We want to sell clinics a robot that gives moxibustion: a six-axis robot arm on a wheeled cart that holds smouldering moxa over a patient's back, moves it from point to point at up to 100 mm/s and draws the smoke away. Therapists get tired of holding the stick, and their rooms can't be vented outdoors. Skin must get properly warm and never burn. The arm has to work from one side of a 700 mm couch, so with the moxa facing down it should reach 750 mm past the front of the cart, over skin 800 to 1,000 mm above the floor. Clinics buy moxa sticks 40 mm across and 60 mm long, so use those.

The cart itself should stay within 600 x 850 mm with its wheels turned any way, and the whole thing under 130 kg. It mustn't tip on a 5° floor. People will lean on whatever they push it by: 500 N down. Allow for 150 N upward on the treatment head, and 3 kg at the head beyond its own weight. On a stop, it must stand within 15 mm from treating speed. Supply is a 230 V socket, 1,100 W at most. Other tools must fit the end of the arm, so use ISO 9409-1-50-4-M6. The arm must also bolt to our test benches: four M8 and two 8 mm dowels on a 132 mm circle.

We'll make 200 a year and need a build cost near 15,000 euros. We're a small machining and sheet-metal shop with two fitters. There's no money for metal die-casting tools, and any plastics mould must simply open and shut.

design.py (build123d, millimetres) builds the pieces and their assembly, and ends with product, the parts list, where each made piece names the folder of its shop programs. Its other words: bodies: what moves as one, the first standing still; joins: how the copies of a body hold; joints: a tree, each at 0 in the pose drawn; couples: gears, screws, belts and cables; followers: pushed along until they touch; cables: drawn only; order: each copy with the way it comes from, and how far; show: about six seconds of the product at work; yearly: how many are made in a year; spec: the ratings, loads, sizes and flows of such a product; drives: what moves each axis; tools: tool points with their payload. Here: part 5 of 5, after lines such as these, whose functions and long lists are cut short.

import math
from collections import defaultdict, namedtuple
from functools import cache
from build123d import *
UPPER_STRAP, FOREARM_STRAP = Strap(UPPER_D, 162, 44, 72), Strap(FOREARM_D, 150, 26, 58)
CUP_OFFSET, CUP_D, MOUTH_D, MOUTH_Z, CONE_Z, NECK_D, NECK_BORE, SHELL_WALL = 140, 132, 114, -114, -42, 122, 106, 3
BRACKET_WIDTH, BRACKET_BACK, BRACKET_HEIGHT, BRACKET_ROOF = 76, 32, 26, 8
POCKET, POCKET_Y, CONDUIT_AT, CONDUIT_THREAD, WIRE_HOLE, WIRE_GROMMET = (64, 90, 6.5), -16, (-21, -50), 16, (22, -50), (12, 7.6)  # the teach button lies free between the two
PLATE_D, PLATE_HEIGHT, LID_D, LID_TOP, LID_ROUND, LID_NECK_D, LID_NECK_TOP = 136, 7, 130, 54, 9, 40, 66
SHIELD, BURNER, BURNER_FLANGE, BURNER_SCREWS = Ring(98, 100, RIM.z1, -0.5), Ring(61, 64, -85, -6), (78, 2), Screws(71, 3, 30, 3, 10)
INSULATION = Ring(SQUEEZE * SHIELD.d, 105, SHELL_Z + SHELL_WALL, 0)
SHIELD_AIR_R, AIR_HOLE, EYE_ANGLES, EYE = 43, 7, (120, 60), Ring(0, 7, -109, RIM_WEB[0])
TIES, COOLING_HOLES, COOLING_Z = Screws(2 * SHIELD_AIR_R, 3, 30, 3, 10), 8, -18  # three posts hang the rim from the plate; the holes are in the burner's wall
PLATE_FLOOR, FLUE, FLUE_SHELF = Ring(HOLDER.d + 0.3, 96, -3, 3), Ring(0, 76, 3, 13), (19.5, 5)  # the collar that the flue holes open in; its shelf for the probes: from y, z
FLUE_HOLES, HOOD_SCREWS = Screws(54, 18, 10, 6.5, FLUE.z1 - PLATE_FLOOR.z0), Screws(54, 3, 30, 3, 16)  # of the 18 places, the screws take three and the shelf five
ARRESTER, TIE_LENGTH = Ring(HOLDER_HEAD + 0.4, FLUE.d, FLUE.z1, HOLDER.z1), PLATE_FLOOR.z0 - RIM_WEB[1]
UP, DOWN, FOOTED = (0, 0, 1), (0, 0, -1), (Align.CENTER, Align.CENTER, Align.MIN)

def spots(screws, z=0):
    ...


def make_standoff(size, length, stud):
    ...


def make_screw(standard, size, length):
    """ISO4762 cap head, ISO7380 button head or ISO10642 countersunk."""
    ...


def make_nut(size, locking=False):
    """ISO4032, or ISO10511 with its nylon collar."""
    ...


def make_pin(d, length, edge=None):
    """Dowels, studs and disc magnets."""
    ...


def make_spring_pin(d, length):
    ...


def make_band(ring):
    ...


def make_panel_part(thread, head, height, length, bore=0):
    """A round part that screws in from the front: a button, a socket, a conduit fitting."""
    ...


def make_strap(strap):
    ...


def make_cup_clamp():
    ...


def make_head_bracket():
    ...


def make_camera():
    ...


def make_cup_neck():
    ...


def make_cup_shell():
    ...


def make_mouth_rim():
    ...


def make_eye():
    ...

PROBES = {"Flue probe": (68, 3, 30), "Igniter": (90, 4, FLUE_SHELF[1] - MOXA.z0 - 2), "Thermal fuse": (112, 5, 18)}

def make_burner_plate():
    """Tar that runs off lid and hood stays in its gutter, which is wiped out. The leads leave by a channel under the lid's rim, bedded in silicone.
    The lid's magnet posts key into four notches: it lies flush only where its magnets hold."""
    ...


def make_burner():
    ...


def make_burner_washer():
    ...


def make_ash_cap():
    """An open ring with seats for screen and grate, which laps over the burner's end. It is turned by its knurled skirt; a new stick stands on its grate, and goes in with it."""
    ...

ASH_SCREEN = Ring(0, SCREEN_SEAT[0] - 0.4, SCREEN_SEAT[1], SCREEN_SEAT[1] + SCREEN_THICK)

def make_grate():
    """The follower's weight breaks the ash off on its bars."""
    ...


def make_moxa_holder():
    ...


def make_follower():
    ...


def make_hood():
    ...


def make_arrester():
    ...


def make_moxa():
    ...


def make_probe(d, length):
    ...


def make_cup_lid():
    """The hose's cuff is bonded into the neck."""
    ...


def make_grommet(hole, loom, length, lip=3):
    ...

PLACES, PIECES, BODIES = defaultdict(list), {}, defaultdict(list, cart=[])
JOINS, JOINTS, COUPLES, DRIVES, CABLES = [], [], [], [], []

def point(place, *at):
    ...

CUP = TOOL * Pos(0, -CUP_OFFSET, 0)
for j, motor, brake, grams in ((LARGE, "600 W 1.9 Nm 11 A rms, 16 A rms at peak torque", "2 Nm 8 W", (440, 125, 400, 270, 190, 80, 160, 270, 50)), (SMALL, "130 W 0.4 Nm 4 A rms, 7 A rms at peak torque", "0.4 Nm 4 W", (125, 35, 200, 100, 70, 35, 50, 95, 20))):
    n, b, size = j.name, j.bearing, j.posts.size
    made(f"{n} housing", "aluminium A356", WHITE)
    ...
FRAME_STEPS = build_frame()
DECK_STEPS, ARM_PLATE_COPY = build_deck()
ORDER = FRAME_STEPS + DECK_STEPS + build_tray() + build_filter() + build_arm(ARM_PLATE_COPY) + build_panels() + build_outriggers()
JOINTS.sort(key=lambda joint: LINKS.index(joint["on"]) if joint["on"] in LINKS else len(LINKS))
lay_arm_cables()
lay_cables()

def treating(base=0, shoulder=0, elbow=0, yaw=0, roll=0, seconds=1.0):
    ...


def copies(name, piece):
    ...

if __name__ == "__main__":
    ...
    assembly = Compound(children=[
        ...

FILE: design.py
        *copies("Camera", make_camera()),  # Camera
        *copies("Range sensor", make_eye()),  # Range sensor
        *copies("Cup neck", make_cup_neck()),  # Cup neck
        *copies("Cup clamp", make_cup_clamp()),  # Cup clamp
        *copies("Burner plate", make_burner_plate()),  # Burner plate
        *copies("Moxa holder", make_moxa_holder()),  # Moxa holder
        *copies("Cup lid", make_cup_lid()),  # Cup lid
        *copies("Head bracket", make_head_bracket()),  # Head bracket
        *copies("Moxa stick", make_moxa()),  # Moxa stick
        *copies("Burner washer", make_burner_washer()),  # Burner washer
        *copies("Burner", make_burner()),  # Burner
        *copies("Igniter", make_probe(*PROBES["Igniter"][1:])),  # Igniter
        *copies("Flue probe", make_probe(*PROBES["Flue probe"][1:])),  # Flue probe
        *copies("Thermal fuse", make_probe(*PROBES["Thermal fuse"][1:])),  # Thermal fuse
        *copies("Rim post", make_standoff(TIES.size, TIE_LENGTH, 6)),  # Rim post
        *copies("Lead grommet", make_grommet(AIR_HOLE, 1.6, PLATE_FLOOR.z1 - PLATE_FLOOR.z0, 1.2)),  # Lead grommet
        *copies("Arrester", make_arrester()),  # Arrester
        *copies("Follower", make_follower()),  # Follower
        *copies("Hood", make_hood()),  # Hood
        *copies("Grate", make_grate()),  # Grate
        *copies("Skin thermometer", make_eye()),  # Skin thermometer
        *copies("Ash screen", make_band(ASH_SCREEN)),  # Ash screen
        *copies("Ash cap", make_ash_cap()),  # Ash cap
        *copies("Cup shell", make_cup_shell()),  # Cup shell
        *copies("Mouth rim", make_mouth_rim()),  # Mouth rim
        *copies("Heat shield", make_band(SHIELD)),  # Heat shield
        *copies("Insulation", make_band(INSULATION)),  # Insulation
        *copies("Conduit fitting", make_panel_part(CONDUIT_THREAD, 24, 16, BRACKET_ROOF, 12)),  # Conduit fitting
        *copies("Wire grommet", make_grommet(*WIRE_GROMMET, BRACKET_ROOF)),  # Wire grommet
        *copies("Upper strap", make_strap(UPPER_STRAP)),  # Upper strap
        *copies("Forearm strap", make_strap(FOREARM_STRAP)),  # Forearm strap
        *copies("Cap screw M6x16", make_screw("ISO4762", 6, 16)),  # Cap screw M6x16
        *copies("Button screw M4x8", make_screw("ISO7380", 4, 8)),  # Button screw M4x8
        *copies("Dowel 8x16", make_pin(8, 16)),  # Dowel 8x16
        *copies("Cap screw M8x16", make_screw("ISO4762", 8, 16)),  # Cap screw M8x16
        *copies("Cap screw M8x25", make_screw("ISO4762", 8, 25)),  # Cap screw M8x25
        *copies("Button screw M4x6", make_screw("ISO7380", 4, 6)),  # Button screw M4x6
        *copies("Button screw M2.5x4", make_screw("ISO7380", 2.5, 4)),  # Button screw M2.5x4
        *copies("Cap screw M4x16", make_screw("ISO4762", 4, 16)),  # Cap screw M4x16
        *copies("Cap screw M3x35", make_screw("ISO4762", 3, 35)),  # Cap screw M3x35
        *copies("Cap screw M6x10", make_screw("ISO4762", 6, 10)),  # Cap screw M6x10
        *copies("Cap screw M5x12", make_screw("ISO4762", 5, 12)),  # Cap screw M5x12
        *copies("Nut M4", make_nut(4)),  # Nut M4
        *copies("Button screw M3x10", make_screw("ISO7380", 3, 10)),  # Button screw M3x10
        *copies("Button screw M4x35", make_screw("ISO7380", 4, 35)),  # Button screw M4x35
        *copies("Button screw M6x16", make_screw("ISO7380", 6, 16)),  # Button screw M6x16
        *copies("Button screw M4x10", make_screw("ISO7380", 4, 10)),  # Button screw M4x10
        *copies("Countersunk screw M6x35", make_screw("ISO10642", 6, 35)),  # Countersunk screw M6x35
        *copies("Magnet 10x3", make_pin(10, 3, 0.2)),  # Magnet 10x3
        *copies("Cap screw M8x20", make_screw("ISO4762", 8, 20)),  # Cap screw M8x20
        *copies("Dowel 4x10", make_pin(4, 10)),  # Dowel 4x10
        *copies("Cap screw M4x20", make_screw("ISO4762", 4, 20)),  # Cap screw M4x20
        *copies("Cap screw M4x25", make_screw("ISO4762", 4, 25)),  # Cap screw M4x25
        *copies("Cap screw M5x10", make_screw("ISO4762", 5, 10)),  # Cap screw M5x10
        *copies("Cap screw M4x18", make_screw("ISO4762", 4, 18)),  # Cap screw M4x18
        *copies("Cap screw M3x55", make_screw("ISO4762", 3, 55)),  # Cap screw M3x55
        *copies("Cap screw M3x20", make_screw("ISO4762", 3, 20)),  # Cap screw M3x20
        *copies("Countersunk screw M3x8", make_screw("ISO10642", 3, 8)),  # Countersunk screw M3x8
        *copies("Dowel 4x8", make_pin(4, 8)),  # Dowel 4x8
        *copies("Dowel 6x10", make_pin(6, 10)),  # Dowel 6x10
        *copies("Dowel 3x8", make_pin(3, 8)),  # Dowel 3x8
        *copies("Cap screw M3x14", make_screw("ISO4762", 3, 14)),  # Cap screw M3x14
        *copies("Cap screw M4x8", make_screw("ISO4762", 4, 8)),  # Cap screw M4x8
        *copies("Cap screw M3x12", make_screw("ISO4762", 3, 12)),  # Cap screw M3x12
        *copies("Cap screw M2.5x40", make_screw("ISO4762", 2.5, 40)),  # Cap screw M2.5x40
        *copies("Cap screw M2.5x14", make_screw("ISO4762", 2.5, 14)),  # Cap screw M2.5x14
        *copies("Cap screw M2.5x8", make_screw("ISO4762", 2.5, 8)),  # Cap screw M2.5x8
        *copies("Cap screw M3x16", make_screw("ISO4762", 3, 16)),  # Cap screw M3x16
        *copies("Cap screw M3x8", make_screw("ISO4762", 3, 8)),  # Cap screw M3x8
        *copies("Countersunk screw M2.5x6", make_screw("ISO10642", 2.5, 6)),  # Countersunk screw M2.5x6
        *copies("Countersunk screw M3x6", make_screw("ISO10642", 3, 6)),  # Countersunk screw M3x6
        *copies("Button screw M2.5x5", make_screw("ISO7380", 2.5, 5)),  # Button screw M2.5x5
        *copies("Cap screw M3x10", make_screw("ISO4762", 3, 10)),  # Cap screw M3x10
        *copies("Cap screw M5x16", make_screw("ISO4762", 5, 16)),  # Cap screw M5x16
        *copies("Button screw M3x6", make_screw("ISO7380", 3, 6)),  # Button screw M3x6
        *copies("Cap screw M5x14", make_screw("ISO4762", 5, 14)),  # Cap screw M5x14
        *copies("Dowel 3x20", make_pin(3, 20)),  # Dowel 3x20
        *copies("Dowel 2.5x16", make_pin(2.5, 16)),  # Dowel 2.5x16
        *copies("Spring pin 4x28", make_spring_pin(4, 28)),  # Spring pin 4x28
        *copies("Spring pin 4x18", make_spring_pin(4, 18)),  # Spring pin 4x18
        *copies("Spring pin 4x10", make_spring_pin(4, 10)),  # Spring pin 4x10
        *copies("Spring pin 3x20", make_spring_pin(3, 20)),  # Spring pin 3x20
        *copies("Spring pin 3x12", make_spring_pin(3, 12)),  # Spring pin 3x12
        *copies("Spring pin 3x8", make_spring_pin(3, 8)),  # Spring pin 3x8
        *copies("Countersunk screw M5x16", make_screw("ISO10642", 5, 16)),  # Countersunk screw M5x16
        *copies("Countersunk screw M3x12", make_screw("ISO10642", 3, 12)),  # Countersunk screw M3x12
        *copies("Cap screw M4x12", make_screw("ISO4762", 4, 12)),  # Cap screw M4x12
        *copies("Cap screw M6x14", make_screw("ISO4762", 6, 14)),  # Cap screw M6x14
        *copies("Button screw M5x8", make_screw("ISO7380", 5, 8)),  # Button screw M5x8
    ])

product = {
    "name": "Moxibustion robot on a cart",
    "yearly": 200,
    "pieces": PIECES,
    "bodies": dict(BODIES),
    "joins": JOINS,
    "joints": JOINTS,
    "couples": COUPLES,
    "drives": DRIVES,
    "followers": [{"joint": "feed", "between": ["Follower-1", "Moxa stick-1"], "toward": 1}],  # by its weight, as the stick burns away
    "tools": [{"on": "Mouth rim-1", "at": point(CUP, 0, 0, MOUTH_Z), "payload_kg": 3}],  # on top of the head's own 2.6 kg
    # 230 V, 6 A: inlet with fuses, switch and filter > terminal block > drive supply and control supply, all behind the locked door; earth to the bar on the frame, and from it to each panel, the door and the deck; the supplies earth the tray.
    # 48 V, 21 A, with no battery behind it: drive supply > first contactor > second contactor > soft start, which precharges the boards and trips at 20 A > terminal block, with the brake shunt > arm plug > the six driver boards, one after the other.
    #   The controller shares out the speeds so that the arm draws 17 A at most; holding the arm out takes 3. The bus is two loose, fine-stranded FEP cores (2.5 mm2 to the elbow, 1.5 beyond) and a CAN pair.
    #   CAN is one line, from the tool roll's board by the terminal block to the IO board in the head: the jumpers of these two boards are soldered shut, and put 120 ohms at its ends. The minus poles of 48 V and 24 V meet at the block.
    #   Cores and motor leads end in M3 ring lugs on 50 A posts, which pass every tube and hole; the CAN pair and the thin leads end in JST GH plugs of two ways (3.8 wide) or, within a joint, of six.
    #   On each board: bus on J1 and J2, motor (up to 16 A rms large, 7 small) on J3 to J5, CAN on J6 and J7, brake (48 V pulsed to 24 V) on J8, encoder reader on J9.
    #   J10 takes the brake release on the first board, and the teach buttons on the last; there the bus goes on to the tool socket, through a 3 A fuse in its lead.
    # 24 V, 8.4 A: control supply > backup module, with the battery behind its key switch > safety relay, arm controller, computer (which feeds the camera, and the access point with its antenna outside), and by the terminal block's 4 A fuses both IO boards.
    #   IO board in the head, through the conduit: flue probe, thermometer and range sensor. IO board in the cart: blower 1.3 A and fan 0.1 A.
    #   Igniter, 2.5 A on a core of its own: safety relay > suction switch > timer > conduit > thermal fuse in the burner plate > igniter > the IO board's transistor. None of the first four needs software: the switch closes only while
    #   blower, hose and lid hold 30 Pa of the usual 60 under the lid, the timer gives one run of 90 s, and the fuse opens at 84 C. If the suction fails in a treatment, the controller parks the cup, and that smothers the ember.
    #   The CO alarm is fed and read by the arm controller. Its contact opens at 20 ppm, and without power; the controller then parks the cup too.
    # Stop, category 0: both stop buttons and the backup module's mains-fail contact lie in both channels of the safety relay. Each channel drops one contactor, and the igniter goes off. Either contactor alone takes the drives' 48 V away,
    #   and by a mirror contact has the shunt empty the bus, so that all six brakes close. Nothing starts a move: from the treating speed of 100 mm/s the cup stands within 10 mm. Sensors and blower run on from the battery.
    #   As the bus falls, each large board cuts its brake's coil off over a suppressor, so that the three brakes that catch the arm's weight close within 20 ms.
    #   The contactors close without current, ahead of the soft start. Their second mirror contacts lie in series with the reset button, so a welded one bars the next start.
    #   Their third lie in parallel: while the release button is held, 24 V through either opens the base's brake alone, and the arm swings off the couch by hand.
    "cables": CABLES,
    "order": ORDER,
    "show": [treating(0, 10, 56, seconds=1.4), treating(0, 16, 62, seconds=0.5), treating(0, 10, 56, seconds=0.4), treating(16, 16, 62, 20, -90, 1.0), treating(0, 27, 40, 0, 0, 0.8),
             treating(-20, 16, 62, -20, 90, 1.0), treating(0, 8, 76, seconds=0.8), treating(seconds=1.4)],
    "spec": {"grams": 103500,  # an estimate: 22 kg for the arm, 2.6 for the head, the rest for the cart
             # Burner: an estimate. The plate takes some 2 W through the mica and the screws and 1 W from the ember, and lies in the 32 C air that is drawn through it. The ember (30 W, about 600 C) and the igniter's tip are shut in the burner and aren't listed
             "hot": {"Burner-1": 150, "Burner plate-1": 45},
             # 150 litres a minute, by suction: from the mouth to the arrester's underside, and from its rim to the hose
             "flows": [{"of": "air", "bar": 0.005, "in": point(CUP, SHIELD_AIR_R, 0, MOUTH_Z + 4), "out": point(CUP, *spots(FLUE_HOLES, FLUE.z1 - 4)[0]), "bore": 6},
                       {"of": "air", "bar": 0.005, "in": point(CUP, 0, -SHIELD_AIR_R, FLUE.z1 + 4), "out": point(CUP, 0, 0, LID_TOP + 4), "bore": 6}],
             "loads": [{"on": "Rail-1", "newtons": 500, "way": list(DOWN)}, {"on": "Cup clamp-1", "newtons": 150, "way": list(UP)}],
             "volts": 230, "watts": 1100, "mates": [["Tool flange-1", "PCD 50"], ["Base foot-1", "PCD 132"]]},
}
